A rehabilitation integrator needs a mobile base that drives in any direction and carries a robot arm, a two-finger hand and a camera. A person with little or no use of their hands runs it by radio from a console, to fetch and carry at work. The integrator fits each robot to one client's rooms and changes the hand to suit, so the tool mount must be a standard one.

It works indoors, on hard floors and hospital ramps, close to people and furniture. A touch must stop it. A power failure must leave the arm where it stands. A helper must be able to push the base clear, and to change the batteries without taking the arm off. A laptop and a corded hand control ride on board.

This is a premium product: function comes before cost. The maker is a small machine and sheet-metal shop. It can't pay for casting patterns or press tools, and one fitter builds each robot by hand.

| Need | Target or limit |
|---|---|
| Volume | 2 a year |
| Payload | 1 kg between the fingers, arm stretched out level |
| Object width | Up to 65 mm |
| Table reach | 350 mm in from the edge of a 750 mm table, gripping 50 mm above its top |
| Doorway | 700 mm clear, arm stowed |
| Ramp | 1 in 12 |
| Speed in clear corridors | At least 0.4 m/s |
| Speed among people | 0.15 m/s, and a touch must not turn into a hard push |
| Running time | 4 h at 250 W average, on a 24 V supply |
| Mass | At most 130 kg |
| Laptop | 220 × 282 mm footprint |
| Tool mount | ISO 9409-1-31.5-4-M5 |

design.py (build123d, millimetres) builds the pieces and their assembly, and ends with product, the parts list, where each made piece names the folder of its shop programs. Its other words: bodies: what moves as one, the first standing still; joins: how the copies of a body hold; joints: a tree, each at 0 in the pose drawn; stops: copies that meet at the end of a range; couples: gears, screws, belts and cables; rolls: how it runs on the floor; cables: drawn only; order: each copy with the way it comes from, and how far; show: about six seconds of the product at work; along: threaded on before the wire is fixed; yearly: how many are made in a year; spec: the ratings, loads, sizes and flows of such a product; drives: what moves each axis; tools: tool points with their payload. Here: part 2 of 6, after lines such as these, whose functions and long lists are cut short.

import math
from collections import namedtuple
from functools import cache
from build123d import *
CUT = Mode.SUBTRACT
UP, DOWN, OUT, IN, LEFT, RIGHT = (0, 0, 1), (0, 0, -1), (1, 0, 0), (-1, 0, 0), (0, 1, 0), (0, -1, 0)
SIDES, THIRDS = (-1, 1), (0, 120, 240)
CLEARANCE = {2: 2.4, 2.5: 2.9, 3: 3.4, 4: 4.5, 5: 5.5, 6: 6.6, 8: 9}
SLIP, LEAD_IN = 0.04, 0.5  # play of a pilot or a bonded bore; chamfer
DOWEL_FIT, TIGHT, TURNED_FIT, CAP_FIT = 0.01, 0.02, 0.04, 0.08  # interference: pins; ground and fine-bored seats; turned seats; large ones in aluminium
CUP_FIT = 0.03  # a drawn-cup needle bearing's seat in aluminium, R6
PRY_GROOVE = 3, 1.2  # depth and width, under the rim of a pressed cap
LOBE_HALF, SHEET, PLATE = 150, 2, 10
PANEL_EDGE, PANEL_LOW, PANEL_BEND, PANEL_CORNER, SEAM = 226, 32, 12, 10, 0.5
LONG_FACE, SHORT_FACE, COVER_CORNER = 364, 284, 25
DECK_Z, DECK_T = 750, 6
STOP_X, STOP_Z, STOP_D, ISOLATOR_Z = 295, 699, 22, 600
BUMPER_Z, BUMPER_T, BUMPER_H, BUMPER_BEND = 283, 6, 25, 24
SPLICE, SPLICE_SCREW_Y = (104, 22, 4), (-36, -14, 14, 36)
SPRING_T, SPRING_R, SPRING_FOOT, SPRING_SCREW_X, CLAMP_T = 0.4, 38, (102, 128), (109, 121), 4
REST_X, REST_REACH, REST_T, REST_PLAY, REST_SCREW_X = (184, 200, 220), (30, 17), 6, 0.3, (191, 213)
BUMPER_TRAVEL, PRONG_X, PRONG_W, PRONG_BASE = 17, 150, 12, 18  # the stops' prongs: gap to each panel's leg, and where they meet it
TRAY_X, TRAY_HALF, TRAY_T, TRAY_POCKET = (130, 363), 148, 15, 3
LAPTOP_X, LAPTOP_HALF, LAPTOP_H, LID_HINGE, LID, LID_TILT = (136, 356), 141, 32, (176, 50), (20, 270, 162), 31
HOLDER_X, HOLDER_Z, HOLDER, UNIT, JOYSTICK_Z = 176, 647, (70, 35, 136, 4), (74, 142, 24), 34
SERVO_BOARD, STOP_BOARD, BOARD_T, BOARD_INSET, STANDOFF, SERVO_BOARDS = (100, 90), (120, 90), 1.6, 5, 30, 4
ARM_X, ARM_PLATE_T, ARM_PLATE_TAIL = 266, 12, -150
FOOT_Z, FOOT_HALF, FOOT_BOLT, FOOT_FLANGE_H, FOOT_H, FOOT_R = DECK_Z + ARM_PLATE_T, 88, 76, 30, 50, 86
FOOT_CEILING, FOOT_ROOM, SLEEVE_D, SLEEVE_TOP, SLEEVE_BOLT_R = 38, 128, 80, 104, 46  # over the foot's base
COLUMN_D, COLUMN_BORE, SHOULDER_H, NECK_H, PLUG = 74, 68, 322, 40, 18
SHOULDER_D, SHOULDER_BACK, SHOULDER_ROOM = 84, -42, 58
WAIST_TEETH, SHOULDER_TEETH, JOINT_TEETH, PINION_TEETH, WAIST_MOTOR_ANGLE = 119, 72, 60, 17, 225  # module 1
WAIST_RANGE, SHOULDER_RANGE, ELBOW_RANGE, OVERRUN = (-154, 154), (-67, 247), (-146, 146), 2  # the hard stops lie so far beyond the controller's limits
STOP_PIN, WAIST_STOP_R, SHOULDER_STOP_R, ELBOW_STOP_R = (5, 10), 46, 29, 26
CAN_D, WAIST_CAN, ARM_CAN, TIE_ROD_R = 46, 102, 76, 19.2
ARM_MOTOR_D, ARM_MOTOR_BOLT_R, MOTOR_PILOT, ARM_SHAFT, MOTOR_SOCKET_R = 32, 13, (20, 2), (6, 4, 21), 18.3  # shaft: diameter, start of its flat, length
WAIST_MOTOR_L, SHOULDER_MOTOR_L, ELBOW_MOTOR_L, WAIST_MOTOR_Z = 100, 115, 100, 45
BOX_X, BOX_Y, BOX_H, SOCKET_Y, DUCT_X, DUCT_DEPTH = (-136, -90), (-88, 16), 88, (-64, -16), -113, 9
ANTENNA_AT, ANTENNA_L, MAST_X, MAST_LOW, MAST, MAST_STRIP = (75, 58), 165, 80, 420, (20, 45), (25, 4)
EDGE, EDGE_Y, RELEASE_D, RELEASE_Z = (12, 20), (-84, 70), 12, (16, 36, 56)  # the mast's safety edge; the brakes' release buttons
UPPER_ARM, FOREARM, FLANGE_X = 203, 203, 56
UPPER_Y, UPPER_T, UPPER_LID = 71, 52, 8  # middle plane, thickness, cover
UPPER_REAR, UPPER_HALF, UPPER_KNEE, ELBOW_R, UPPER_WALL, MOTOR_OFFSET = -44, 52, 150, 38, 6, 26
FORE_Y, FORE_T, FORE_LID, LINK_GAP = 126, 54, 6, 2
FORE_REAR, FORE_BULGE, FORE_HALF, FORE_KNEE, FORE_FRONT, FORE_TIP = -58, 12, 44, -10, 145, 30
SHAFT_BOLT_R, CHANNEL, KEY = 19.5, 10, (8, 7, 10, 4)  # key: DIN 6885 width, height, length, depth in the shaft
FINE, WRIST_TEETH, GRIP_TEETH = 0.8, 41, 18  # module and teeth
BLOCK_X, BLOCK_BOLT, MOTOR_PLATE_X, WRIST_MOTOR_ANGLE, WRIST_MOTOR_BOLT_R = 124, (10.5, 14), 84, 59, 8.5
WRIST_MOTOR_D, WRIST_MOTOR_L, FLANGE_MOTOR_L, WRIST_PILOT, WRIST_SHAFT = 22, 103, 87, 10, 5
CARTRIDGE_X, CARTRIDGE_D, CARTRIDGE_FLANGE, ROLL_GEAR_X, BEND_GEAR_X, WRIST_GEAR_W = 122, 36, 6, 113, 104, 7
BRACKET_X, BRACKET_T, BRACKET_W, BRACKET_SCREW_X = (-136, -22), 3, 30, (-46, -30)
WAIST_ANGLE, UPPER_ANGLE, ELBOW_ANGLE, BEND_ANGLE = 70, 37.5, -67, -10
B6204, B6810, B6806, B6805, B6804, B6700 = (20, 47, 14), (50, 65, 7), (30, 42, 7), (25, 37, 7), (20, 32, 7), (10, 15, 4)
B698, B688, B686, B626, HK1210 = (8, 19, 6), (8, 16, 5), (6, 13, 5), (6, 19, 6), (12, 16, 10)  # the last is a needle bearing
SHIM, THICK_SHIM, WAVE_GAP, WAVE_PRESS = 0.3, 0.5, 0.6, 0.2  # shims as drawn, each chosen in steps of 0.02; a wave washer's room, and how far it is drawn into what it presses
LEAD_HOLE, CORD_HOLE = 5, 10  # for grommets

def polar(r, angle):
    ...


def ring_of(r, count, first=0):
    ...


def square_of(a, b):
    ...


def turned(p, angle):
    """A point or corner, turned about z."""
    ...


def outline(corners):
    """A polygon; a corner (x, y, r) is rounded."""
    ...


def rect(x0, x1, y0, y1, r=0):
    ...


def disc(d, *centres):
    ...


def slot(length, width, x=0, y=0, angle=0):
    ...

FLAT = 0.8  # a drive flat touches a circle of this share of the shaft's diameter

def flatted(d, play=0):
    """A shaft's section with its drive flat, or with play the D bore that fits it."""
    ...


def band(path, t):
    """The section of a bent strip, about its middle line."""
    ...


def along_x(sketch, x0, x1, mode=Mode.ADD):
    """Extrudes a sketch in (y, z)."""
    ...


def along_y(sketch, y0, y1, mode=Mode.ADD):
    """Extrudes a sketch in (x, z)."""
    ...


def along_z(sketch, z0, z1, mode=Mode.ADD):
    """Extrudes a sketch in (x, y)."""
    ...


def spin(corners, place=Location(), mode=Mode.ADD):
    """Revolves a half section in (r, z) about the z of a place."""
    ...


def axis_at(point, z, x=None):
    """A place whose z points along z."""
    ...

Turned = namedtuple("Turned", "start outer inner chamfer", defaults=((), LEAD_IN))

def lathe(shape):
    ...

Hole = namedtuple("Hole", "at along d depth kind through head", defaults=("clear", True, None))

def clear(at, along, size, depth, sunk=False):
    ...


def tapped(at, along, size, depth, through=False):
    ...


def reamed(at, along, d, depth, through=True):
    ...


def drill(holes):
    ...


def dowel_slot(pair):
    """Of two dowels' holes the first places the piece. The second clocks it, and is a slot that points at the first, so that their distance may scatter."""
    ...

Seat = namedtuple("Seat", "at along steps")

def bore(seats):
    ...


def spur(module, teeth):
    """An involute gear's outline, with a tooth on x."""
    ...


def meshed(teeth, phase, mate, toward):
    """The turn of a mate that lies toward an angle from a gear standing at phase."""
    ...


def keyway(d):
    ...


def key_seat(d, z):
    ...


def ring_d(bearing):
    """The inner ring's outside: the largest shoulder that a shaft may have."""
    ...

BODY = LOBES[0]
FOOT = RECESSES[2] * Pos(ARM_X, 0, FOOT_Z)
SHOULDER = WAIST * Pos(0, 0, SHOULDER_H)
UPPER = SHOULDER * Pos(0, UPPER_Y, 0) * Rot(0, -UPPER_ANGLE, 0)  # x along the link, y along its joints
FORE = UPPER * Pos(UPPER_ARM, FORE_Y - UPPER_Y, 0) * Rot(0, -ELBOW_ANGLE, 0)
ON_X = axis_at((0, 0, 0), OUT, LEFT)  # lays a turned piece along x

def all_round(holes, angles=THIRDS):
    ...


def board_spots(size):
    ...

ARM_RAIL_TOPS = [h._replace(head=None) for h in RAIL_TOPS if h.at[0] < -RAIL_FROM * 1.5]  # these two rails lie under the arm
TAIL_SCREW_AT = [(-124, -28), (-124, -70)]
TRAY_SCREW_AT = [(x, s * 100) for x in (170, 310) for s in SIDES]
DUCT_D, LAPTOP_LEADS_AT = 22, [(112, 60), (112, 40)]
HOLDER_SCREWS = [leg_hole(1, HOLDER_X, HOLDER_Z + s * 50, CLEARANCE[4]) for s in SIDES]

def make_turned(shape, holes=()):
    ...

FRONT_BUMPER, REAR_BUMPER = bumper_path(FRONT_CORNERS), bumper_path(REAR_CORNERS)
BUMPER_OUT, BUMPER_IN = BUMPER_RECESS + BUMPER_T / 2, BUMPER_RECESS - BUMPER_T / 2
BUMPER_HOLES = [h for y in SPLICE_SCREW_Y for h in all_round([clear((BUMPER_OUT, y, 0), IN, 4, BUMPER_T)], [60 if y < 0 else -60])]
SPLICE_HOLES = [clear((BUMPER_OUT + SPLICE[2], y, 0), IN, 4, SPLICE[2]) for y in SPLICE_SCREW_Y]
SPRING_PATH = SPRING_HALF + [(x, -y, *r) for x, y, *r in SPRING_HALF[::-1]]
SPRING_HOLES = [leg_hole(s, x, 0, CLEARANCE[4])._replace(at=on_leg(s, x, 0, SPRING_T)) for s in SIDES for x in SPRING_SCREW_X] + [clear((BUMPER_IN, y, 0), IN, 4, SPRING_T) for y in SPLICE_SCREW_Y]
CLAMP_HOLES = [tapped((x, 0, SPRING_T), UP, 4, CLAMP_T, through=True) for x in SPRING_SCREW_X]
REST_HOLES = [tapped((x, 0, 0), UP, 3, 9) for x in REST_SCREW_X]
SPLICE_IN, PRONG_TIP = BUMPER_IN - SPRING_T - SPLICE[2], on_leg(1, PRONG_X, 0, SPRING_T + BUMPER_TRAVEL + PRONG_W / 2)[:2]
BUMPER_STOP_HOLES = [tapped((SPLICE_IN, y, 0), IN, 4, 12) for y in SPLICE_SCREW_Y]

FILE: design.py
def make_bumper(path):
    with BuildPart() as bar:
        along_z(band(path, BUMPER_T), -BUMPER_H / 2, BUMPER_H / 2)
        drill(BUMPER_HOLES)
    return bar.part


def make_front_bumper():
    return make_bumper(FRONT_BUMPER)


def make_rear_bumper():
    return make_bumper(REAR_BUMPER)


def make_splice():
    with BuildPart() as splice:
        along_x(rect(-SPLICE[0] / 2, SPLICE[0] / 2, -SPLICE[1] / 2, SPLICE[1] / 2, 3), BUMPER_OUT, BUMPER_OUT + SPLICE[2])
        drill(SPLICE_HOLES)
    return splice.part


def make_bumper_spring():
    """Two loops that roll along their panel. On three of these the ring floats at 5 N/mm, and springs back from its stops, 17 to 20 mm away.
    The base stops in 11 mm from 0.15 m/s, to which the controller holds it among people and furniture."""
    with BuildPart() as spring:
        along_z(band(SPRING_PATH, SPRING_T), -BUMPER_H / 2, BUMPER_H / 2)
        drill(SPRING_HOLES)
    return spring.part


def make_spring_clamp():
    with BuildPart() as clamp:
        along_z(rect(*SPRING_FOOT, -BUMPER_H / 2, BUMPER_H / 2, 2), SPRING_T, SPRING_T + CLAMP_T)
        drill(CLAMP_HOLES)
    return clamp.part


def make_bumper_rest():
    """A spring's edge slides on it, so that the ring bears a foot of 200 N."""
    (near, knee, far), (long, short) = REST_X, REST_REACH
    with BuildPart() as rest:
        along_y(outline([(near, 0), (far, 0), (far, short, 4), (knee, long, 4), (near, long, 4)]), -REST_T / 2, REST_T / 2)
        drill(REST_HOLES)
    return rest.part


def make_bumper_stop():
    """Takes the splice's screws. Its prongs land on the spring's feet, and end the ring's travel every way before a loop yields or a bar meets a wheel."""
    (x, y), r, back = PRONG_TIP, PRONG_W / 2, SPLICE_IN - PRONG_BASE
    half = [(SPLICE_IN, y + r, 3), (x, y + r), (x, y - r), (back, y - r, 3)]
    with BuildPart() as stop:
        along_z(outline(half + [(a, -b, *c) for a, b, *c in half[::-1]]) + disc(PRONG_W, (x, y), (x, -y)), -PLATE / 2, PLATE / 2)
        drill(BUMPER_STOP_HOLES)
    return stop.part


# ---------------------------------------------------------------- Laptop tray and hand unit

TRAY_FLOOR = DECK_Z + TRAY_T - TRAY_POCKET
TRAY_HOLES = [clear((*p, TRAY_FLOOR), DOWN, 5, TRAY_T - TRAY_POCKET, sunk=True) for p in TRAY_SCREW_AT]


def make_tray():
    with BuildPart() as tray:
        along_z(outline([(TRAY_X[0], -TRAY_HALF, 8), (TRAY_X[1], -TRAY_HALF, COVER_CORNER), (TRAY_X[1], TRAY_HALF, COVER_CORNER), (TRAY_X[0], TRAY_HALF, 8)]), DECK_Z, DECK_Z + TRAY_T)
        along_z(rect(LAPTOP_X[0] - 0.3, LAPTOP_X[1] + 0.3, -LAPTOP_HALF - 0.3, LAPTOP_HALF + 0.3, 14), TRAY_FLOOR, DECK_Z + TRAY_T, CUT)
        along_z(rect(190, 290, -110, 110, 20), DECK_Z, TRAY_FLOOR, CUT)
        drill(TRAY_HOLES)
    return tray.part


HOLDER_PLACE = BODY * axis_at((HOLDER_X, -LOBE_HALF, HOLDER_Z), RIGHT)  # z away from the panel, y up
HOLDER_HOLES = [tapped((0, h.at[2] - HOLDER_Z, 0), UP, 4, HOLDER[3], through=True) for h in HOLDER_SCREWS]
HOLDER_PINS = [reamed((s * 18, 12, HOLDER[1]), DOWN, 4, HOLDER[3]) for s in SIDES]  # the unit hangs on these, and its magnets keep it there
UNIT_PLACE = HOLDER_PLACE * Pos(0, 0, HOLDER[1])
UNIT_LID_T, UNIT_WALL, UNIT_BOLT, MAGNET = 3, 3, (27, 66), (20, 3)
UNIT_LID_HOLES = [clear((x, y, 0), UP, 3, UNIT_LID_T, sunk=True) for x, y in square_of(*UNIT_BOLT)]
UNIT_PIN_HOLES = [Hole((*h.at[:2], 0), UP, CLEARANCE[4], UNIT_LID_T) for h in HOLDER_PINS]
MAGNET_AT, UNIT_SEAM = [(0, s * 35) for s in SIDES], (4, 1.5, 0.5)  # the seam across the face: y, width, depth
UNIT_CORD = Hole((20, -UNIT[1] / 2, 13), LEFT, LEAD_HOLE, 9)
UNIT_HOLES = [*[tapped((x, y, UNIT_LID_T), UP, 3, 7) for x, y in square_of(*UNIT_BOLT)], Hole((0, JOYSTICK_Z, UNIT[2]), DOWN, STOP_D, UNIT_WALL), UNIT_CORD]


def make_holder():
    w, h, length, wall = HOLDER
    with BuildPart() as holder:
        along_y(rect(-w / 2, w / 2, 0, h, 2 * wall), -length / 2, length / 2)
        along_y(rect(wall - w / 2, w / 2 - wall, wall, h - wall, wall), -length / 2, length / 2, CUT)
        drill(HOLDER_HOLES + HOLDER_PINS)
    return holder.part


def make_unit_case():
    w, h = UNIT[0] / 2, UNIT[1] / 2
    with BuildPart() as case:
        along_z(rect(-w, w, -h, h, 5), UNIT_LID_T, UNIT[2])
        fillet(case.faces().sort_by(Axis.Z)[-1].edges(), 2)
        along_z(rect(UNIT_WALL - w, w - UNIT_WALL, 9 - h, h - 9, 6.5), UNIT_LID_T, UNIT[2] - UNIT_WALL, CUT)
        along_z(slot(UNIT[0] - 6, UNIT_SEAM[1], 0, UNIT_SEAM[0]), UNIT[2] - UNIT_SEAM[2], UNIT[2], CUT)
        drill(UNIT_HOLES)
    return case.part


def make_unit_lid():
    with BuildPart() as lid:
        along_z(rect(-UNIT[0] / 2, UNIT[0] / 2, -UNIT[1] / 2, UNIT[1] / 2, 5), 0, UNIT_LID_T)
        along_z(disc(MAGNET[0] + 0.1, *MAGNET_AT), 0, UNIT_LID_T, CUT)
        drill(UNIT_LID_HOLES + UNIT_PIN_HOLES)
    return lid.part


def make_board(size):
    with BuildPart() as board:
        along_z(rect(-size[0] / 2, size[0] / 2, -size[1] / 2, size[1] / 2), 0, BOARD_T)
        along_z(disc(3.2, *board_spots(size)), 0, BOARD_T, CUT)
    return board.part


def make_servo_board():
    return make_board(SERVO_BOARD)


def make_stop_board():
    return make_board(STOP_BOARD)


# ---------------------------------------------------------------- Arm: foot and waist

FOOT_BOLTS = [Hole((x, y, FOOT_FLANGE_H), DOWN, CLEARANCE[8], FOOT_FLANGE_H, head=(14, 9)) for x, y in square_of(FOOT_BOLT, FOOT_BOLT)]
FOOT_DOWEL_AT = [(0, s * FOOT_BOLT) for s in SIDES]
PLATE_RAIL_SCREWS = [clear((-ARM_X - h.at[0], -h.at[1], 0), DOWN, 5, ARM_PLATE_T, sunk=True) for h in ARM_RAIL_TOPS]
PLATE_TAIL_SCREWS = [clear((*p, 0), DOWN, 5, ARM_PLATE_T, sunk=True) for p in TAIL_SCREW_AT]
BOX_EAR_AT = [*[(BOX_X[0] - 7, y) for y in (BOX_Y[0] + 12, BOX_Y[1] - 12)], (BOX_X[1] - 12, BOX_Y[1] + 7)]
MAST_TOP_X = [MAST_X - 7, MAST_X + 3]
ARM_PLATE_HOLES = [
    *PLATE_RAIL_SCREWS, *PLATE_TAIL_SCREWS,
    *[tapped((*h.at[:2], 0), DOWN, 8, ARM_PLATE_T, through=True) for h in FOOT_BOLTS[:3]],
    clear((FOOT_BOLT, FOOT_BOLT, 0), DOWN, 8, ARM_PLATE_T),  # the fourth bolt goes on into the mast
    *[reamed((*p, 0), DOWN, 6, ARM_PLATE_T) for p in FOOT_DOWEL_AT],
    *[tapped((*p, 0), DOWN, 4, ARM_PLATE_T, through=True) for p in BOX_EAR_AT],
    *[tapped((x, FOOT_HALF, -ARM_PLATE_T / 2), RIGHT, 3, 5) for x in MAST_TOP_X],
]


def make_arm_plate():
    h, step = FOOT_HALF, BOX_Y[1] + 15
    with BuildPart() as plate:
        along_z(outline([(h, -h, 2), (h, h, 2), (-h - 6, h, 4), (-h - 6, step, 9), (ARM_PLATE_TAIL, step, 4), (ARM_PLATE_TAIL, -h, 4)]), -ARM_PLATE_T, 0)
        along_z(slot(2 * DUCT_D - DUCT_X - 8, DUCT_D + 2, DUCT_X / 2 + 6), -DUCT_DEPTH, 0, CUT)  # cable duct
        along_z(slot(math.hypot(*ANTENNA_AT) + 8, 8, ANTENNA_AT[0] / 2, ANTENNA_AT[1] / 2, math.degrees(math.atan2(*ANTENNA_AT[::-1]))), -DUCT_DEPTH, 0, CUT)  # for the antenna's lead
        along_z(slot(DUCT_D + 10, DUCT_D, DUCT_X + 5), -ARM_PLATE_T, 0, CUT)
        drill(ARM_PLATE_HOLES)
    return plate.part


WAIST_MOTOR_AT = polar((WAIST_TEETH + PINION_TEETH) / 2, WAIST_MOTOR_ANGLE)
WAIST_MOTOR = FOOT * Pos(*WAIST_MOTOR_AT, WAIST_MOTOR_Z) * Rot(0, 0, WAIST_MOTOR_ANGLE) * Rot(180, 0, 0)  # z along the shaft
WAIST_CAN_PLACE = WAIST_MOTOR * Pos(0, 0, WAIST_MOTOR_Z - FOOT_H)
ARM_MOTOR_BOLTS, TIE_ROD_AT = ring_of(ARM_MOTOR_BOLT_R, 4, 45), [polar(TIE_ROD_R, a) for a in (-45, 45, 180)]


def by_waist_motor(spots, z):
    return [(WAIST_MOTOR_AT[0] + x, WAIST_MOTOR_AT[1] + y, z) for x, y in [turned(p, WAIST_MOTOR_ANGLE) for p in spots]]


def motor_seat(at, along, depth):
    """Takes a gearhead's pilot, and in line with it the needle bearing that carries the pinion."""
    return Seat(at, along, [(MOTOR_PILOT[0], MOTOR_PILOT[1] + 0.5), (HK1210[1] - CUP_FIT, depth)])


WAIST_MOTOR_SCREWS = [clear(p, UP, 3, WAIST_MOTOR_Z - FOOT_CEILING) for p in by_waist_motor(ARM_MOTOR_BOLTS, FOOT_CEILING)]
EARTH_SCREWS = [tapped((x, FOOT_HALF, 10), RIGHT, 5, 10) for x in (-56, -20)]
PINION_ROOM, PINION_BOSS = 44, (20, 28)  # boss: diameter, underside
FOOT_SEATS = [
    Seat((0, 0, FOOT_CEILING), UP, [(SLEEVE_D, FOOT_H - FOOT_CEILING)]),
    Seat((*WAIST_MOTOR_AT, FOOT_H), DOWN, [(ARM_MOTOR_D + 1, FOOT_H - WAIST_MOTOR_Z)]), motor_seat((*WAIST_MOTOR_AT, WAIST_MOTOR_Z), DOWN, WAIST_MOTOR_Z - PINION_BOSS[1]),
]
FOOT_DOWELS = [reamed((*p, 0), UP, 6, 10, through=False) for p in FOOT_DOWEL_AT]
FOOT_HOLES = [
    *FOOT_BOLTS, *WAIST_MOTOR_SCREWS, *EARTH_SCREWS, tapped((*ANTENNA_AT, FOOT_FLANGE_H), DOWN, 6, 10), Hole((*ANTENNA_AT, 0), UP, 5, FOOT_FLANGE_H - 10),
    FOOT_DOWELS[0],
    *[tapped((*p, FOOT_CEILING), UP, 4, 8) for p in ring_of(SLEEVE_BOLT_R, 4)],
    *[tapped(p, DOWN, 3, 9) for p in by_waist_motor(TIE_ROD_AT, FOOT_H)],
]


def make_foot():
    with BuildPart() as foot:
        along_z(rect(-FOOT_HALF, FOOT_HALF, -FOOT_HALF, FOOT_HALF, 4), 0, FOOT_FLANGE_H)
        with BuildSketch(Plane.XY.offset(FOOT_FLANGE_H)) as housing:
            add(Rot(0, 0, WAIST_MOTOR_ANGLE) * disc(2 * FOOT_R))
            add(disc(CAN_D + 6, WAIST_MOTOR_AT))
            fillet(housing.vertices(), 9)
        extrude(amount=FOOT_H - FOOT_FLANGE_H)
        fillet(foot.faces().sort_by(Axis.Z)[-1].edges(), 2)
        along_z(disc(FOOT_ROOM), 0, FOOT_CEILING, CUT)  # gear room
        along_z(disc(PINION_ROOM, WAIST_MOTOR_AT), 0, FOOT_CEILING, CUT)
        along_z(disc(PINION_BOSS[0], WAIST_MOTOR_AT), PINION_BOSS[1], FOOT_CEILING)
        bore(FOOT_SEATS)
        drill(FOOT_HOLES)
        dowel_slot(FOOT_DOWELS)
    return foot.part


SLEEVE_LOW = FOOT_CEILING - 6
WAIST_BEARING_Z = (SLEEVE_LOW, SLEEVE_TOP - B6810[2])
WAIST_GEAR_Z, COLUMN_LOW, COLUMN_TOP = SLEEVE_LOW - 15, SLEEVE_TOP + 1, SHOULDER_H - NECK_H
SLEEVE = Turned(SLEEVE_LOW, [(104, FOOT_CEILING), (SLEEVE_D - SLIP, SLEEVE_TOP)], [(B6810[1] - TIGHT, SLEEVE_LOW + B6810[2]), (61, WAIST_BEARING_Z[1]), (B6810[1] - TIGHT, SLEEVE_TOP)])
SLEEVE_SCREWS = [clear((*p, SLEEVE_LOW), UP, 4, FOOT_CEILING - SLEEVE_LOW, sunk=True) for p in ring_of(SLEEVE_BOLT_R, 4)]
WAIST_STOP = WAIST_RANGE[1] + OVERRUN + 2 * math.degrees(math.asin(STOP_PIN[0] / 2 / WAIST_STOP_R))
SLEEVE_STOPS = [reamed((*polar(WAIST_STOP_R, s * WAIST_STOP), SLEEVE_LOW), UP, STOP_PIN[0], FOOT_CEILING - SLEEVE_LOW) for s in SIDES]  # met by a pin in the gear
SPINDLE = Turned(6, [(45, WAIST_GEAR_Z - 2), (42.5, WAIST_GEAR_Z + 1), (B6810[0], SLEEVE_TOP), (ring_d(B6810), COLUMN_LOW), (COLUMN_D, COLUMN_LOW + 3), (COLUMN_BORE + CAP_FIT, COLUMN_LOW + 3 + PLUG)], [(34, COLUMN_LOW + 3 + PLUG)])
SPINDLE_THREAD, WAIST_KEY_Z = (45, 1.5, SPINDLE.start, WAIST_GEAR_Z - 2), WAIST_GEAR_Z + 8
COLUMN = Turned(COLUMN_LOW + 3, [(COLUMN_D, COLUMN_TOP)], [(COLUMN_BORE, COLUMN_LOW + 5 + PLUG), (COLUMN_BORE - 2, COLUMN_TOP - PLUG - 2), (COLUMN_BORE, COLUMN_TOP)])
COLUMN_SCREWS = all_round([clear((COLUMN_D / 2, 0, COLUMN_TOP - PLUG / 2), IN, 4, 4, sunk=True)], range(45, 360, 90))

# A gear: its blank, module, teeth, where they start and end, the flatted motor shaft that its D bore takes, its holes, and its flatted seat (diameter, from, to)
Gear = namedtuple("Gear", "blank module teeth z0 z1 shaft holes seat", defaults=(0, (), None))


def motor_pinion(start, outer, module, teeth, width, shaft):
    end = outer[-1][1]
    return Gear(Turned(start, outer, [(FLAT * shaft, end)], 0.2), module, teeth, end - width, end, shaft)


WAIST_GEAR = Gear(Turned(0, [(WAIST_TEETH + 2, 9), (62, 14), (ring_d(B6810), 15)], [(B6810[0], 15)], 0.3), 1, WAIST_TEETH, 0, 9, holes=[reamed((WAIST_STOP_R, 0, 9), DOWN, STOP_PIN[0] - DOWEL_FIT, 9)])
WAIST_PINION = motor_pinion(ARM_SHAFT[1], [(HK1210[0], WAIST_MOTOR_Z - WAIST_GEAR_Z - 10), (PINION_TEETH + 2, WAIST_MOTOR_Z - WAIST_GEAR_Z + 1)], 1, PINION_TEETH, 11, ARM_SHAFT[0])


def cut_flats(d, spans):
    for z0, z1 in spans:
        along_z(rect(FLAT * d / 2, d, -d, d), z0, z1, CUT)


def make_gear(gear, keyed=False):
    blank, tip, core = gear.blank, gear.module * (gear.teeth + 2), gear.module * (gear.teeth - 4)
    with BuildPart() as wheel:
        lathe(blank._replace(outer=[(core if math.isclose(d, tip) else d, z) for d, z in blank.outer]))
        if keyed:
            along_z(keyway(blank.inner[0][0]), blank.start, blank.outer[-1][1], CUT)
        if gear.shaft:
            along_z(flatted(gear.shaft, SLIP), blank.start, gear.z1, CUT)
        if gear.seat:
            cut_flats(gear.seat[0], [gear.seat[1:]])
        along_z(spur(gear.module, gear.teeth) - disc(core - 1), gear.z0, gear.z1)
        if gear.holes:
            drill(gear.holes)
    return wheel.part


def make_sleeve():
    return make_turned(SLEEVE, SLEEVE_SCREWS + SLEEVE_STOPS)


def make_spindle():
    with BuildPart() as spindle:
        lathe(SPINDLE)
        key_seat(B6810[0], WAIST_KEY_Z)
    return spindle.part


def make_column():
    return make_turned(COLUMN, COLUMN_SCREWS)


def make_waist_gear():
    return make_gear(WAIST_GEAR, keyed=True)


def make_waist_pinion():
    return make_gear(WAIST_PINION)


def can_shape(length):
    """A motor's cover, open at z = 0; three tie rods, close inside its wall, centre it and draw it home."""
    return Turned(-length, [(CAN_D, 0)], [(0, 3 - length), (CAN_D - 4, 0)], 0.6)


WAIST_PLUG, CAN_VENT = (Hole((*polar(CAN_D / 2, angle), z), (*polar(-1, angle), 0), d, deep) for angle, z, d, deep in ((100, -46, 12, 4), (125, -40, 3, 2.5)))


def can_holes(length):
    return [clear((*p, -length), UP, 3, 3) for p in TIE_ROD_AT]


def make_waist_can():
    return make_turned(can_shape(WAIST_CAN), [*can_holes(WAIST_CAN), WAIST_PLUG])


def make_arm_can():
    return make_turned(can_shape(ARM_CAN), [*can_holes(ARM_CAN), CAN_VENT])


BOX_EARS = [clear((*p, 5), DOWN, 4, 5) for p in BOX_EAR_AT]
BOX_SOCKETS = [Hole((DUCT_X, y, BOX_H), DOWN, STOP_D, 3) for y in SOCKET_Y]
RELEASES = [Hole((DUCT_X, BOX_Y[0], z), LEFT, RELEASE_D, 3) for z in RELEASE_Z]  # shoulder; waist and elbow; wrist


def make_junction_box():
    with BuildPart() as box:
        along_z(rect(*BOX_X, *BOX_Y, 5), 0, BOX_H)
        fillet(box.faces().sort_by(Axis.Z)[-1].edges(), 3)
        for x, y in BOX_EAR_AT:
            along_z(rect(x - 6, max(x + 6, BOX_X[0] + 2), min(y - 6, BOX_Y[1] - 2), y + 6, 2), 0, 5)
        along_z(rect(BOX_X[0] + 3, BOX_X[1] - 3, BOX_Y[0] + 3, BOX_Y[1] - 3, 2), 0, BOX_H - 3, CUT)
        drill(BOX_EARS + BOX_SOCKETS + RELEASES)
    return box.part


MAST_Z = (MAST_LOW - FOOT_Z, -ARM_PLATE_T)
MAST_SCREW_Z = (MAST_Z[0] + 30, MAST_Z[1] - 30)
MAST_TOP_SCREWS = [clear((x, FOOT_HALF + MAST_STRIP[1], -ARM_PLATE_T / 2), RIGHT, 3, MAST_STRIP[1], sunk=True) for x in MAST_TOP_X]
MAST_SCREWS = [clear((MAST_X - 2, FOOT_HALF + MAST_STRIP[1], z), RIGHT, 3, MAST_STRIP[1], sunk=True) for z in MAST_SCREW_Z]
MAST_STRIP_X = (MAST_X - 12, MAST_X - 12 + MAST_STRIP[0])
MAST_EARTH = tapped((MAST_STRIP_X[0], FOOT_HALF - 14, MAST_Z[1] - 36), OUT, 5, 10)
MAST_HOLES = [*[tapped((MAST_X - 2, FOOT_HALF, z), RIGHT, 3, 6) for z in MAST_SCREW_Z], tapped((FOOT_BOLT, FOOT_BOLT, MAST_Z[1]), DOWN, 8, 19), MAST_EARTH]


def make_mast():
    x = MAST_STRIP_X[0]
    with BuildPart() as bar:
        along_z(rect(x, x + MAST[0], FOOT_HALF - MAST[1], FOOT_HALF), *MAST_Z)
        drill(MAST_HOLES)
    return bar.part


def make_mast_strip():
    with BuildPart() as strip:
        along_y(rect(*MAST_STRIP_X, MAST_Z[0], 0, 2), FOOT_HALF, FOOT_HALF + MAST_STRIP[1])
        drill(MAST_TOP_SCREWS + MAST_SCREWS)
    return strip.part


# ---------------------------------------------------------------- Arm: shoulder and elbow

UPPER_FACE, UPPER_FLOOR, POCKET_FLOOR = UPPER_T / 2, UPPER_T / 2 - UPPER_LID, UPPER_T / 2 - 2.5  # outside and inside, from the middle plane

# The shoulder lies wholly on the lid's side, which leaves the link's room to the motors: the lid's hub turns on a shaft that stands on a wall in the shoulder.
LID_BOSS_Y, LID_HUB_D, GEAR_POCKET_Y, SHOULDER_BEARING_Y, SHOULDER_GEAR_Y = -33, 52, -25.5, (-58, -37), (-24.5, -16.5)
SHAFT_WALL_Y, SHAFT_WALL_T, SHAFT_FLANGE_T, SHAFT_SPIGOT, SHAFT_BORE, SHOULDER_BOLT_R = -68, 6, 8, 26, 18, 20
SHOULDER_KEY_Y = SHOULDER_BEARING_Y[1] + B6806[2] + KEY[2] / 2
SHOULDER_NUT_Y = SHOULDER_KEY_Y + KEY[2] / 2
SHOULDER_SHAFT = Turned(SHAFT_WALL_Y - 5, [
    (SHAFT_SPIGOT - SLIP, SHAFT_WALL_Y), (LID_HUB_D, SHAFT_WALL_Y + SHAFT_FLANGE_T), (ring_d(B6806), SHOULDER_BEARING_Y[0]),
    (B6806[0], SHOULDER_NUT_Y - 1.5), (26.5, SHOULDER_NUT_Y + 0.5), (28, SHOULDER_NUT_Y + 5)], [(SHAFT_BORE, SHOULDER_NUT_Y + 5)])
SHOULDER_THREAD = (28, 1, SHOULDER_NUT_Y + 5, SHOULDER_NUT_Y + 0.5)
SHOULDER_DOWEL_AT, *SHOULDER_BOLT_AT = ring_of(SHOULDER_BOLT_R, 6)
SHOULDER_SHAFT_HOLES = [reamed((*SHOULDER_DOWEL_AT, SHAFT_WALL_Y), UP, STOP_PIN[0], SHAFT_FLANGE_T), *[tapped((*p, SHAFT_WALL_Y), UP, 5, SHAFT_FLANGE_T, through=True) for p in SHOULDER_BOLT_AT]]
SHOULDER_SPACER = Turned(SHOULDER_BEARING_Y[0] + B6806[2], [(ring_d(B6806), SHOULDER_BEARING_Y[1])], [(B6806[0] + 0.2, SHOULDER_BEARING_Y[1])], 0.3)
SHOULDER_NUT = Turned(0, [(38, 4.5)], [(SHOULDER_THREAD[0], 4.5)], 0.2)

FACE_SPANNER_HOLES = [Hole((*p, 4.5), DOWN, 2.5, 2.5, through=False) for p in ring_of(16.5, 4)]
SHOULDER_GEAR = Gear(
    Turned(SHOULDER_NUT_Y - KEY[2], [(ring_d(B6806), SHOULDER_NUT_Y - KEY[2] + 0.5), (46, SHOULDER_GEAR_Y[0]), (SHOULDER_TEETH + 2, SHOULDER_GEAR_Y[1])], [(B6806[0], SHOULDER_NUT_Y), (40, SHOULDER_GEAR_Y[1])], 0.3),
    1, SHOULDER_TEETH, *SHOULDER_GEAR_Y, holes=[reamed((-SHOULDER_STOP_R, 0, SHOULDER_GEAR_Y[0]), UP, STOP_PIN[0] - DOWEL_FIT, 8)])

# The elbow's shaft stands on the forearm's lid and runs in both walls of the upper arm.
HOST_FACE = -UPPER_FACE - LINK_GAP
HOST_BACK, SHAFT_PILOT, ELBOW_BORE = HOST_FACE - FORE_LID, ring_d(B6805), 14
JOINT_BEARING_Z, JOINT_GEAR_Z, END_FLOAT = (-24, -2), (-17, -7), 0.2
JOINT_NUT_Z = JOINT_BEARING_Z[1] + B6805[2]
JOINT_SHAFT = Turned(HOST_BACK - 5, [(54, HOST_BACK), (SHAFT_PILOT - SLIP, JOINT_BEARING_Z[0]), (B6805[0], JOINT_NUT_Z - 1.5), (22.5, JOINT_NUT_Z + 0.5), (24, JOINT_NUT_Z + 5)], [(22, HOST_BACK - 2), (ELBOW_BORE, JOINT_NUT_Z + 5)])
JOINT_THREAD, JOINT_KEY_Z = (24, 1, JOINT_NUT_Z + 5, JOINT_NUT_Z + 0.5), sum(JOINT_GEAR_Z) / 2
SHAFT_SCREWS = [clear((*p, HOST_BACK - 5), UP, 5, 5, sunk=True) for p in ring_of(SHAFT_BOLT_R, 4, 45)]
JOINT_NUT = Turned(0, [(SHAFT_PILOT, 0.5), (31, 4.5)], [(JOINT_THREAD[0], 4.5)], 0.2)
SPANNER_HOLES = all_round([Hole((15.5, 0, 2.5), IN, 2, 1.8, through=False)], range(0, 360, 90))
JOINT_SPACER = Turned(JOINT_GEAR_Z[1], [(SHAFT_PILOT, JOINT_BEARING_Z[1])], [(25.2, JOINT_BEARING_Z[1])], 0.3)
JOINT_GEAR = Gear(Turned(JOINT_GEAR_Z[0], [(SHAFT_PILOT, -16.5), (JOINT_TEETH + 2, -8.5), (38, JOINT_GEAR_Z[1])], [(B6805[0], JOINT_GEAR_Z[1])], 0.3), 1, JOINT_TEETH, -16.5, -8.5)

# Each pinion shaft points to the lid, and carries its bevel gear on a flatted seat. A shim at the lid's bearing takes the gear's thrust and sets
# its backlash; a wave washer at the other bearing holds the shaft against that shim, and takes up the stack of arm, lid and shaft.
BEVEL_SEAT, PINION_COLLAR, PINION_NECK = 12, 14, 9.5
SHOULDER_SEAT_Z, ELBOW_SEAT_Z = (7.2, 15.5), (6.5, 17)
SHOULDER_PINION = Gear(Turned(-UPPER_FLOOR - B688[2], [
    (B688[0], -UPPER_FLOOR), (PINION_NECK, SHOULDER_SEAT_Z[0]), (BEVEL_SEAT, SHOULDER_SEAT_Z[1]), (PINION_COLLAR, 16), (PINION_TEETH + 2, -GEAR_POCKET_Y - THICK_SHIM),
    (B698[0], B698[2] - GEAR_POCKET_Y)], (), 0.3), 1, PINION_TEETH, 16, -GEAR_POCKET_Y - THICK_SHIM, seat=(BEVEL_SEAT, *SHOULDER_SEAT_Z))
JOINT_PINION = Gear(Turned(-UPPER_FLOOR - B688[2], [
    (B688[0], WAVE_GAP - UPPER_FLOOR), (PINION_TEETH + 2, -8), (PINION_COLLAR, ELBOW_SEAT_Z[0]), (BEVEL_SEAT, ELBOW_SEAT_Z[1]),
    (PINION_NECK, UPPER_FLOOR), (B688[0], UPPER_FLOOR + B688[2])], (), 0.3), 1, PINION_TEETH, WAVE_GAP - UPPER_FLOOR, -8, seat=(BEVEL_SEAT, *ELBOW_SEAT_Z))
SHOULDER_PINION_X, ELBOW_PINION_X = (math.sqrt(((teeth + PINION_TEETH) / 2) ** 2 - MOTOR_OFFSET**2) for teeth in (SHOULDER_TEETH, JOINT_TEETH))
PINION_AT = [(SHOULDER_PINION_X, -MOTOR_OFFSET), (UPPER_ARM - ELBOW_PINION_X, MOTOR_OFFSET)]
MOTOR_BLOCK_L, MOTOR_BLOCK_Y, MOTOR_BLOCK_HALF, BLOCK_GAP, BEVEL_BACK = 15, -13.5, 19, 21.6, 20.5  # from the cone's apex: the shoulder's block, the back of the elbow's bevel pinion
MOTOR_FACE_X = SHOULDER_PINION_X - BLOCK_GAP - MOTOR_BLOCK_L
DRIVE_SHAFT_X, COUPLING_X = (22, 163.5), (9, 34)
BLOCK_FRONT = PINION_AT[1][0] - BEVEL_BACK
BLOCK_END, BLOCK_Y, BLOCK_SPACER = BLOCK_FRONT - 0.3, -12.5, 16
BLOCK_BEARING_X = BLOCK_FRONT - B626[2], BLOCK_FRONT - 2 * B626[2] - BLOCK_SPACER
DRIVE_FLATS = (DRIVE_SHAFT_X[0], COUPLING_X[1]), (BLOCK_FRONT, DRIVE_SHAFT_X[1])

# Each shaft's key lies on its x. The cables run along its bore and out at its end, so the joint only twists them.
SHOULDER_AXIS, ELBOW_AXIS = SHOULDER * axis_at((0, UPPER_Y, 0), LEFT, OUT), FORE * Pos(0, UPPER_Y - FORE_Y, 0) * axis_at((0, 0, 0), RIGHT, OUT)
PINION_FRAMES = [UPPER * axis_at((x, 0, z), RIGHT, OUT) for x, z in PINION_AT]
PINION_TURNS = [
    meshed(SHOULDER_TEETH, -UPPER_ANGLE, PINION_TEETH, math.degrees(math.atan2(-MOTOR_OFFSET, SHOULDER_PINION_X))),
    meshed(JOINT_TEETH, ELBOW_ANGLE, PINION_TEETH, math.degrees(math.atan2(MOTOR_OFFSET, -ELBOW_PINION_X))),
]
ARM_MOTORS, ARM_CANS = ([UPPER * axis_at((x, 0, z), OUT, inward) for (_, z), inward in zip(PINION_AT, (UP, DOWN))] for x in (MOTOR_FACE_X, UPPER_REAR))
MOTOR_BLOCKS = [UPPER * Pos(MOTOR_FACE_X, 0, z) for _, z in PINION_AT]
SHOULDER_MOTOR = ARM_MOTORS[0] * Pos(0, 0, -SHIM)


def make_shoulder_shaft():
    with BuildPart() as shaft:
        lathe(SHOULDER_SHAFT)
        key_seat(B6806[0], SHOULDER_KEY_Y)
        drill(SHOULDER_SHAFT_HOLES)
    return shaft.part


def make_shoulder_spacer():
    return make_turned(SHOULDER_SPACER)


def make_shoulder_nut():
    return make_turned(SHOULDER_NUT, FACE_SPANNER_HOLES)


def make_shoulder_gear():
    return make_gear(SHOULDER_GEAR, keyed=True)


def make_shoulder_pinion():
    return make_gear(SHOULDER_PINION)


def make_joint_shaft():
    with BuildPart() as shaft:
        lathe(JOINT_SHAFT)
        key_seat(B6805[0], JOINT_KEY_Z)
        drill(SHAFT_SCREWS)
    return shaft.part


def make_joint_spacer():
    return make_turned(JOINT_SPACER)


def make_joint_nut():
    return make_turned(JOINT_NUT, SPANNER_HOLES)


def make_joint_gear():
    return make_gear(JOINT_GEAR, keyed=True)


def make_joint_pinion():
    return make_gear(JOINT_PINION)


def make_rod(d, x0, x1, flats=()):
    with BuildPart() as rod:
        along_z(disc(d), x0, x1)
        cut_flats(d, flats)
    return rod.part


def make_drive_shaft():
    return make_rod(B626[0], *DRIVE_SHAFT_X, DRIVE_FLATS)


SHOULDER_FACE, NECK_STEP, CABLE_WAY = UPPER_Y + LID_BOSS_Y - SEAM, -30, (26, -17, -15)  # cable way: diameter, y, top
WALL_FRONT, WALL_BACK = UPPER_Y + SHAFT_WALL_Y, UPPER_Y + SHAFT_WALL_Y - SHAFT_WALL_T
SHOULDER_BORE = Seat((0, SHOULDER_BACK, 0), LEFT, [(SHOULDER_ROOM, WALL_BACK - SHOULDER_BACK)])
SHOULDER_SEATS = [Seat((0, SHOULDER_FACE, 0), RIGHT, [(LID_HUB_D + 2, SHOULDER_FACE - WALL_FRONT)]), Seat((0, WALL_FRONT, 0), RIGHT, [(SHAFT_SPIGOT, SHAFT_WALL_T)])]
SHOULDER_SCREWS = [clear((x, WALL_BACK, z), LEFT, 5, SHAFT_WALL_T) for x, z in SHOULDER_BOLT_AT]
SHOULDER_HOLES = [*SHOULDER_SCREWS, reamed((SHOULDER_BOLT_R, WALL_BACK, 0), LEFT, STOP_PIN[0], SHAFT_WALL_T)]
NECK_R = (COLUMN_BORE - 2 * SLIP) / 2
NECK_HOLES = all_round([tapped((NECK_R, 0, -NECK_H - PLUG / 2), IN, 4, 10)], range(45, 360, 90))
SHOULDER_CAP = Turned(0, [(SHOULDER_ROOM + CAP_FIT, 6), (SHOULDER_D - 6 - 2 * PRY_GROOVE[0], 6 + PRY_GROOVE[1]), (SHOULDER_D - 6, 9)], [(SHOULDER_ROOM - 5, 6), (0, 9)], 0.8)


def make_shoulder():
    with BuildPart() as shoulder:
        with BuildSketch() as barrel:
            Circle(SHOULDER_D / 2)
            add(rect(-SHOULDER_D / 2, SHOULDER_D / 2, NECK_STEP, 0))
            add(rect(-SHOULDER_D, SHOULDER_D, -SHOULDER_D, NECK_STEP), mode=CUT)
        along_y(barrel.sketch, SHOULDER_BACK, SHOULDER_FACE)
        along_z(disc(COLUMN_D), -NECK_H, NECK_STEP)
        spin([(0, -NECK_H), (NECK_R, -NECK_H), (NECK_R, LEAD_IN - NECK_H - PLUG), (NECK_R - LEAD_IN, -NECK_H - PLUG), (0, -NECK_H - PLUG)])
        bore([SHOULDER_BORE, *SHOULDER_SEATS])
        along_z(disc(CABLE_WAY[0], (0, CABLE_WAY[1])), -NECK_H - PLUG, CABLE_WAY[2], CUT)
        drill(SHOULDER_HOLES + NECK_HOLES)
    return shoulder.part


def make_shoulder_cap():
    return make_turned(SHOULDER_CAP)


def upper_outline(rear, half, knee, nose, corner):
    """Parallel to the knee, then tangent to a round nose about the elbow."""
    run = UPPER_ARM - knee
    angle = math.degrees(math.atan2(half, -run) - math.acos(nose / math.hypot(run, half)))
    x, z = polar(nose, angle)
    with BuildSketch() as sketch:
        add(outline([(rear, -half, corner), (knee, -half, 40), (UPPER_ARM + x, -z), (UPPER_ARM + x, z), (knee, half, 40), (rear, half, corner)]))
        add(disc(2 * nose, (UPPER_ARM, 0)))
    return sketch.sketch


def pinion_seat(k, y, bearing, under=0):
    """The bearing beside the teeth is pressed into its wall; the other, pressed on the shaft, slides into its own, with room under it for a shim or washer."""
    x, z = PINION_AT[k]
    steps = [(bearing[1], bearing[2] + under)] if under else [(bearing[1] - DOWEL_FIT, bearing[2]), (bearing[1] - 3.5, bearing[2] + 0.5)]
    return Seat((x, y, z), (0, math.copysign(1, y), 0), steps)


def stop_groove(r, first, last):
    """The way of a stop pin between two angles."""
    with BuildSketch() as sketch:
        with BuildLine(mode=Mode.PRIVATE) as middle:
            CenterArc((0, 0), r, first - OVERRUN, last - first + 2 * OVERRUN)
        SlotArc(middle.wire(), STOP_PIN[0] + 0.6)
    return sketch.sketch


LID_Z = UPPER_HALF - 3.5
UPPER_LID_AT, UPPER_DOWEL_AT = [(x, s * LID_Z) for x in (-39, 55, 142) for s in SIDES], [(10, LID_Z), (100, -LID_Z)]
UPPER_LID_SCREWS = [clear((x, -UPPER_FACE, z), LEFT, 3, UPPER_LID) for x, z in UPPER_LID_AT]
BLOCK_SCREWS = [Hole(((BLOCK_X + BLOCK_END) / 2 + x, BLOCK_Y, MOTOR_OFFSET + z), LEFT, CLEARANCE[3], UPPER_FLOOR - BLOCK_Y, head=(6, 5)) for x, z in square_of(*BLOCK_BOLT)]
# Floor, side wall and a stop pin place the block of each bevel pinion; its screws only hold it.
BLOCK_STOPS = [reamed((x - 1.5, UPPER_FLOOR, s * (MOTOR_OFFSET + 14)), LEFT, 3, 4.5, through=False) for x, s in zip((MOTOR_FACE_X, BLOCK_X), SIDES)]
ARM_MOTOR_SCREWS = [clear((MOTOR_BLOCK_L, *p), IN, 3, MOTOR_BLOCK_L, sunk=True) for p in ARM_MOTOR_BOLTS]
MOTOR_BLOCK_SCREWS = [Hole((MOTOR_BLOCK_L / 2 + x, MOTOR_BLOCK_Y, z), LEFT, CLEARANCE[3], UPPER_FLOOR - MOTOR_BLOCK_Y, head=(6, 6)) for x, z in square_of(3.5, 15)]
MOTOR_BLOCK_SEATS = [motor_seat((0, 0, 0), OUT, MOTOR_BLOCK_L)]
STOP_PAD = tapped((-14, -8, -UPPER_HALF), UP, 4, 7, through=True)

# Each motor passes out through the rear wall into its can, and its lead through a notch beside it.
MOTOR_PORTS = [Seat((UPPER_REAR, 0, s * MOTOR_OFFSET), OUT, [(ARM_MOTOR_D + 1, UPPER_WALL + 2)]) for s in SIDES]
REAR_HOLES = [
    *[Hole((UPPER_REAR, 0, s * (MOTOR_OFFSET - MOTOR_SOCKET_R)), OUT, 5.5, UPPER_WALL) for s in SIDES],
    *[tapped((UPPER_REAR, y, s * (MOTOR_OFFSET - inward)), OUT, 3, UPPER_WALL, through=inward > 0) for s in SIDES for inward, y in TIE_ROD_AT],
]
# The elbow's first bearing is pressed against a lip in the floor; its second slides into a boss on the lid, and floats there.
UPPER_SEATS = [pinion_seat(0, UPPER_FLOOR, B688, WAVE_GAP), pinion_seat(1, UPPER_FLOOR, B688), Seat((UPPER_ARM, UPPER_FLOOR, 0), LEFT, [(B6805[1] - TIGHT, -JOINT_BEARING_Z[0] - UPPER_FLOOR), (33, UPPER_LID)])]
HUB_RECESS, LID_HUB_END, ELBOW_BOSS = (49, SHOULDER_NUT_Y - KEY[2]), SHOULDER_BEARING_Y[0] - 1, 43
UPPER_LID_SEATS = [
    pinion_seat(0, GEAR_POCKET_Y, B698), pinion_seat(1, -UPPER_FLOOR, B688, SHIM),
    Seat((UPPER_ARM, -JOINT_BEARING_Z[1], 0), RIGHT, [(B6805[1], B6805[2] + END_FLOAT), (33, POCKET_FLOOR - JOINT_BEARING_Z[1])]),
    Seat((0, HUB_RECESS[1], 0), RIGHT, [(B6806[1] - TIGHT, B6806[2]), (38, HUB_RECESS[1] - LID_HUB_END)]),
]
HUB_END_SEAT = Seat((0, LID_HUB_END, 0), LEFT, [(B6806[1] - TIGHT, B6806[2] + 1)])
UPPER_HOLES = [
    *[tapped((x, -UPPER_FLOOR, z), LEFT, 3, 9.5) for x, z in UPPER_LID_AT],
    *[reamed((x, -UPPER_FLOOR, z), LEFT, 3, 6, through=False) for x, z in UPPER_DOWEL_AT],
    *[tapped((h.at[0], UPPER_FLOOR, h.at[2]), LEFT, 3, 5.3) for h in BLOCK_SCREWS],
    *[tapped((MOTOR_FACE_X + h.at[0], UPPER_FLOOR, z + h.at[2]), LEFT, 3, 5.3) for _, z in PINION_AT for h in MOTOR_BLOCK_SCREWS],
    STOP_PAD, *BLOCK_STOPS,
]
UPPER_LID_DOWELS = [reamed((x, -UPPER_FACE, z), LEFT, 3, UPPER_LID) for x, z in UPPER_DOWEL_AT]
UPPER_LID_HOLES = [*UPPER_LID_SCREWS, UPPER_LID_DOWELS[0]]
UPPER_EDGE, UPPER_POCKET, BEVEL_ROOM, GEAR_POCKET = 2, (54, 116, -38, 38, 10), (43, -5), (SHOULDER_TEETH + 4, 26)
STOP_GROOVE_DEPTH, ELBOW_STOP_GROOVE = 3.5, 2.5  # for the pins in the shoulder's gear and the forearm's lid


def make_upper_arm():
    with BuildPart() as link:
        along_y(upper_outline(UPPER_REAR, UPPER_HALF, UPPER_KNEE, ELBOW_R, 4), -UPPER_FLOOR, UPPER_FACE)
        fillet(link.faces().sort_by(Axis.Y)[-1].edges(), UPPER_EDGE)
        along_y(upper_outline(UPPER_REAR + UPPER_WALL, MOTOR_OFFSET + MOTOR_BLOCK_HALF, UPPER_KNEE + 16, ELBOW_R - 3, 6.2), -UPPER_FLOOR, UPPER_FLOOR, CUT)  # gear room
        along_y(disc(BEVEL_ROOM[0], PINION_AT[0]), -UPPER_FLOOR, BEVEL_ROOM[1], CUT)
        along_y(rect(*UPPER_POCKET), UPPER_FLOOR, POCKET_FLOOR, CUT)
        along_y(Pos(UPPER_ARM, 0) * stop_groove(ELBOW_STOP_R, *[180 + a for a in ELBOW_RANGE]), UPPER_FACE - ELBOW_STOP_GROOVE, UPPER_FACE, CUT)
        bore(UPPER_SEATS + MOTOR_PORTS)
        drill(UPPER_HOLES + REAR_HOLES)
    return link.part


def make_upper_lid():
    with BuildPart() as lid:
        along_y(upper_outline(UPPER_REAR, UPPER_HALF, UPPER_KNEE, ELBOW_R, 4), -UPPER_FACE, -UPPER_FLOOR)
        with BuildSketch() as boss:  # covers the shoulder's gears
            add([disc(SHOULDER_D), disc(GEAR_POCKET[1] + 8, PINION_AT[0])])
            fillet(boss.vertices().filter_by(lambda v: abs(v.Y) > 1 and abs(v.Y - PINION_AT[0][1]) > 1), 10.5)
        along_y(boss.sketch, LID_BOSS_Y, -UPPER_FACE)
        along_y(disc(LID_HUB_D), LID_HUB_END, LID_BOSS_Y)
        along_y(disc(GEAR_POCKET[0]) + disc(GEAR_POCKET[1], PINION_AT[0]), GEAR_POCKET_Y, -UPPER_FLOOR, CUT)
        along_y(disc(HUB_RECESS[0]), HUB_RECESS[1], GEAR_POCKET_Y, CUT)
        along_y(stop_groove(SHOULDER_STOP_R, *[180 - a for a in SHOULDER_RANGE[::-1]]), GEAR_POCKET_Y - STOP_GROOVE_DEPTH, GEAR_POCKET_Y, CUT)
        along_y(rect(*UPPER_POCKET), -POCKET_FLOOR, -UPPER_FLOOR, CUT)
        along_y(disc(ELBOW_BOSS, (UPPER_ARM, 0)), -UPPER_FLOOR, -JOINT_BEARING_Z[1])
        along_y(rect(UPPER_POCKET[0], UPPER_ARM, -CHANNEL / 2, CHANNEL / 2), -POCKET_FLOOR, -JOINT_BEARING_Z[1], CUT)  # cable channel
        bore([*UPPER_LID_SEATS, HUB_END_SEAT])
        drill(UPPER_LID_HOLES)
        dowel_slot(UPPER_LID_DOWELS)
    return lid.part


def make_motor_block():
    """Takes its motor on the bench, then lies in the corner of the gear room and slides back along it."""
    with BuildPart() as block:
        along_x(rect(MOTOR_BLOCK_Y, UPPER_FLOOR, -MOTOR_BLOCK_HALF, MOTOR_BLOCK_HALF, 0.5), 0, MOTOR_BLOCK_L)
        bore(MOTOR_BLOCK_SEATS)
        drill(ARM_MOTOR_SCREWS + MOTOR_BLOCK_SCREWS)
    return block.part


def make_motor_shim():
    """Lies under the shoulder's motor, and sets its bevel pinion's mounting distance."""
    with BuildPart() as shim:
        along_z(disc(ARM_MOTOR_D), 0, SHIM)
        along_z(disc(MOTOR_PILOT[0] + 0.3) + disc(CLEARANCE[3], *ARM_MOTOR_BOLTS), 0, SHIM, CUT)
    return shim.part


# The drive shaft's two bearings are pressed on it and bonded in one bore; the second takes the bevel pinion's thrust, against the lip.
BLOCK_SEATS = [Seat((BLOCK_END, 0, MOTOR_OFFSET), IN, [(B626[1] + SLIP / 2, BLOCK_END - BLOCK_BEARING_X[1]), (15, BLOCK_END - BLOCK_X)])]


def make_shaft_block():
    """Its front corner is eased, to clear the wall's taper as it goes in."""
    low, high = (MOTOR_OFFSET + s * MOTOR_BLOCK_HALF for s in SIDES)
    with BuildPart() as block:
        along_y(outline([(BLOCK_X, low, 1), (BLOCK_END, low, 1), (BLOCK_END, high - 1, 1), (BLOCK_END - 10, high), (BLOCK_X, high, 1)]), BLOCK_Y, UPPER_FLOOR)
        bore(BLOCK_SEATS)
        drill(BLOCK_SCREWS)
    return block.part


# ---------------------------------------------------------------- Arm: forearm and wrist

FORE_FACE, FORE_EDGE = FORE_T / 2, 2
FORE_SEAM = FORE_LID - FORE_FACE
FORE_SLOPE = math.degrees(math.atan2(FORE_HALF - FORE_TIP, FORE_FRONT - FORE_KNEE))


def fore_top(x):
    return FORE_HALF - max(x - FORE_KNEE, 0) * math.tan(math.radians(FORE_SLOPE))


def fore_outline():
    with BuildSketch() as sketch:
        with BuildLine():
            Polyline((FORE_REAR, -FORE_HALF), (FORE_KNEE, -FORE_HALF), (FORE_FRONT, -FORE_TIP), (FORE_FRONT, FORE_TIP), (FORE_KNEE, FORE_HALF), (FORE_REAR, FORE_HALF))
            ThreePointArc((FORE_REAR, FORE_HALF), (FORE_REAR - FORE_BULGE, 0), (FORE_REAR, -FORE_HALF))
        make_face()
        fillet(sketch.vertices().filter_by(lambda v: abs(v.X - FORE_KNEE) > 1), 3)
        fillet(sketch.vertices().filter_by(lambda v: abs(v.X - FORE_KNEE) < 1), 100)
    return sketch.sketch


FORE_LID_AT = [(x, s * z) for x, z in ((FORE_REAR - 1, 28), (FORE_FRONT - 5, FORE_TIP - 5)) for s in SIDES]
FORE_LID_SCREWS = [clear((x, -FORE_FACE, z), LEFT, 3, FORE_LID, sunk=True) for x, z in FORE_LID_AT]
CASE_SCREWS = [Hole((FORE_FRONT, -15.5, s * 16.5), IN, CLEARANCE[3], 10, head=(6, 3.2)) for s in SIDES]  # under the cartridge's flange
CARTRIDGE_SCREWS = [tapped((FORE_FRONT - 5, 0, s * (FORE_TIP + 1)), (0, 0, -s), 4, FORE_TIP + 2 - CARTRIDGE_D / 2, through=True) for s in SIDES]
BRACKET_SCREWS = [clear((x, 0, s * (FORE_HALF + BRACKET_T)), (0, 0, -s), 3, BRACKET_T) for x in BRACKET_SCREW_X for s in SIDES]
CORD_OUTLET = Hole((-44, 19.5, FORE_HALF), DOWN, LEAD_HOLE, 7)
FORE_SEATS = [Seat((FORE_FRONT, 0, 0), IN, [(CARTRIDGE_D, 10)])]
FORE_HOLES = [
    *[tapped((x, FORE_SEAM, z), LEFT, 3, 7.5) for x, z in FORE_LID_AT],
    *CARTRIDGE_SCREWS, *CASE_SCREWS, CORD_OUTLET,
    *[tapped((h.at[0], 0, math.copysign(FORE_HALF, h.at[2])), h.along, 3, 7, through=True) for h in BRACKET_SCREWS],
]
FORE_LID_SEATS = [Seat((0, FORE_SEAM, 0), RIGHT, [(SHAFT_PILOT, FORE_LID)])]
TERMINAL_X, ELBOW_STOP = -42, reamed((-ELBOW_STOP_R, -FORE_FACE, 0), LEFT, STOP_PIN[0], FORE_LID)
FORE_LID_HOLES = [*FORE_LID_SCREWS, ELBOW_STOP] + [tapped((x, FORE_SEAM, z), RIGHT, size, FORE_LID, through=True) for (x, z), size in [*[(h.at[:2], 5) for h in SHAFT_SCREWS], *[((TERMINAL_X, s * 22), 3) for s in SIDES]]]


def make_forearm():
    front, wall = FORE_FRONT - 10, 2.5
    room = [(FORE_REAR + 4, FORE_HALF - 7, 6.2), (4, FORE_HALF - 7), (16, fore_top(16) - wall, 8), (front, fore_top(front) - wall, 6.2)]
    with BuildPart() as link:
        along_y(fore_outline(), FORE_SEAM, FORE_FACE)
        fillet(link.faces().sort_by(Axis.Y)[-1].edges(), FORE_EDGE)
        along_y(outline([(x, -z, *r) for x, z, *r in room] + room[::-1]), FORE_SEAM, FORE_FACE - 3, CUT)  # motor room
        bore(FORE_SEATS)
        drill(FORE_HOLES)
    return link.part


def make_fore_lid():
    with BuildPart() as lid:
        along_y(fore_outline(), -FORE_FACE, FORE_SEAM)
        bore(FORE_LID_SEATS)
        drill(FORE_LID_HOLES)
    return lid.part


WRIST_CENTRES = FINE * (WRIST_TEETH + PINION_TEETH) / 2
WRIST_MOTOR_AT = [polar(WRIST_CENTRES, WRIST_MOTOR_ANGLE), polar(WRIST_CENTRES, -WRIST_MOTOR_ANGLE), (0, 0)]  # roll, bend, flange
WRIST_MOTORS = [FORE * ON_X * Pos(*p, MOTOR_PLATE_X) for p in WRIST_MOTOR_AT]
MOTOR_PLATE_T, WRIST_MOTOR_BOLTS = 4, ring_of(WRIST_MOTOR_BOLT_R, 4, 45)
CASE_X, CASE_Y, CASE_HALF, CASE_STEP, LEG_Y, LEG_Z = (MOTOR_PLATE_X + MOTOR_PLATE_T, FORE_FRONT - 10), (FORE_SEAM + 0.5, 23), 27, (4, 22), 3, 19.5  # step: length, half height
CASE_BUSH, LEG_MIDDLE = (7, 5, 6), (LEG_Z + CASE_HALF) / 2
WRIST_MOTOR_SCREWS = [Hole((CASE_X[0], y + dy, z + dz), IN, CLEARANCE[2], MOTOR_PLATE_T, head=(4.7, 2)) for y, z in WRIST_MOTOR_AT for dy, dz in WRIST_MOTOR_BOLTS]
MOTOR_PLATE_SCREWS = [clear((MOTOR_PLATE_X, -14, s * LEG_MIDDLE), OUT, 3, MOTOR_PLATE_T) for s in SIDES]
CASE_DOWELS = [reamed((CASE_X[0], -4, s * LEG_MIDDLE), OUT, 3, 5, through=False) for s in SIDES]
MOTOR_PLATE_DOWELS = [reamed(h.at, IN, h.d, MOTOR_PLATE_T) for h in CASE_DOWELS]
MOTOR_PLATE_HOLES = [
    *WRIST_MOTOR_SCREWS, *[reamed((CASE_X[0], *p), IN, WRIST_PILOT, MOTOR_PLATE_T) for p in WRIST_MOTOR_AT],
    *[clear((CASE_X[0], *h.at[1:]), IN, 3, MOTOR_PLATE_T) for h in MOTOR_PLATE_SCREWS], MOTOR_PLATE_DOWELS[0],
]
CASE_SEATS = [Seat((CASE_X[1], 0, 0), IN, [(CARTRIDGE_D, CASE_X[1] - CARTRIDGE_X)])]
CASE_BUSH_SEATS = [reamed((CARTRIDGE_X, *p), OUT, CASE_BUSH[0], CASE_BUSH[2] + 0.5, through=False) for p in WRIST_MOTOR_AT[:2]]
CASE_HOLES = [
    *CASE_DOWELS, *CASE_BUSH_SEATS, *[tapped((CASE_X[0], *h.at[1:]), OUT, 3, 7.5) for h in MOTOR_PLATE_SCREWS],
    *[tapped((CASE_X[1], *h.at[1:]), IN, 3, 10) for h in CASE_SCREWS],
]


def make_motor_plate():
    with BuildPart() as plate:
        along_x(rect(*CASE_Y, -30, 30, 2), MOTOR_PLATE_X, CASE_X[0])
        drill(MOTOR_PLATE_HOLES)
        dowel_slot(MOTOR_PLATE_DOWELS)
    return plate.part
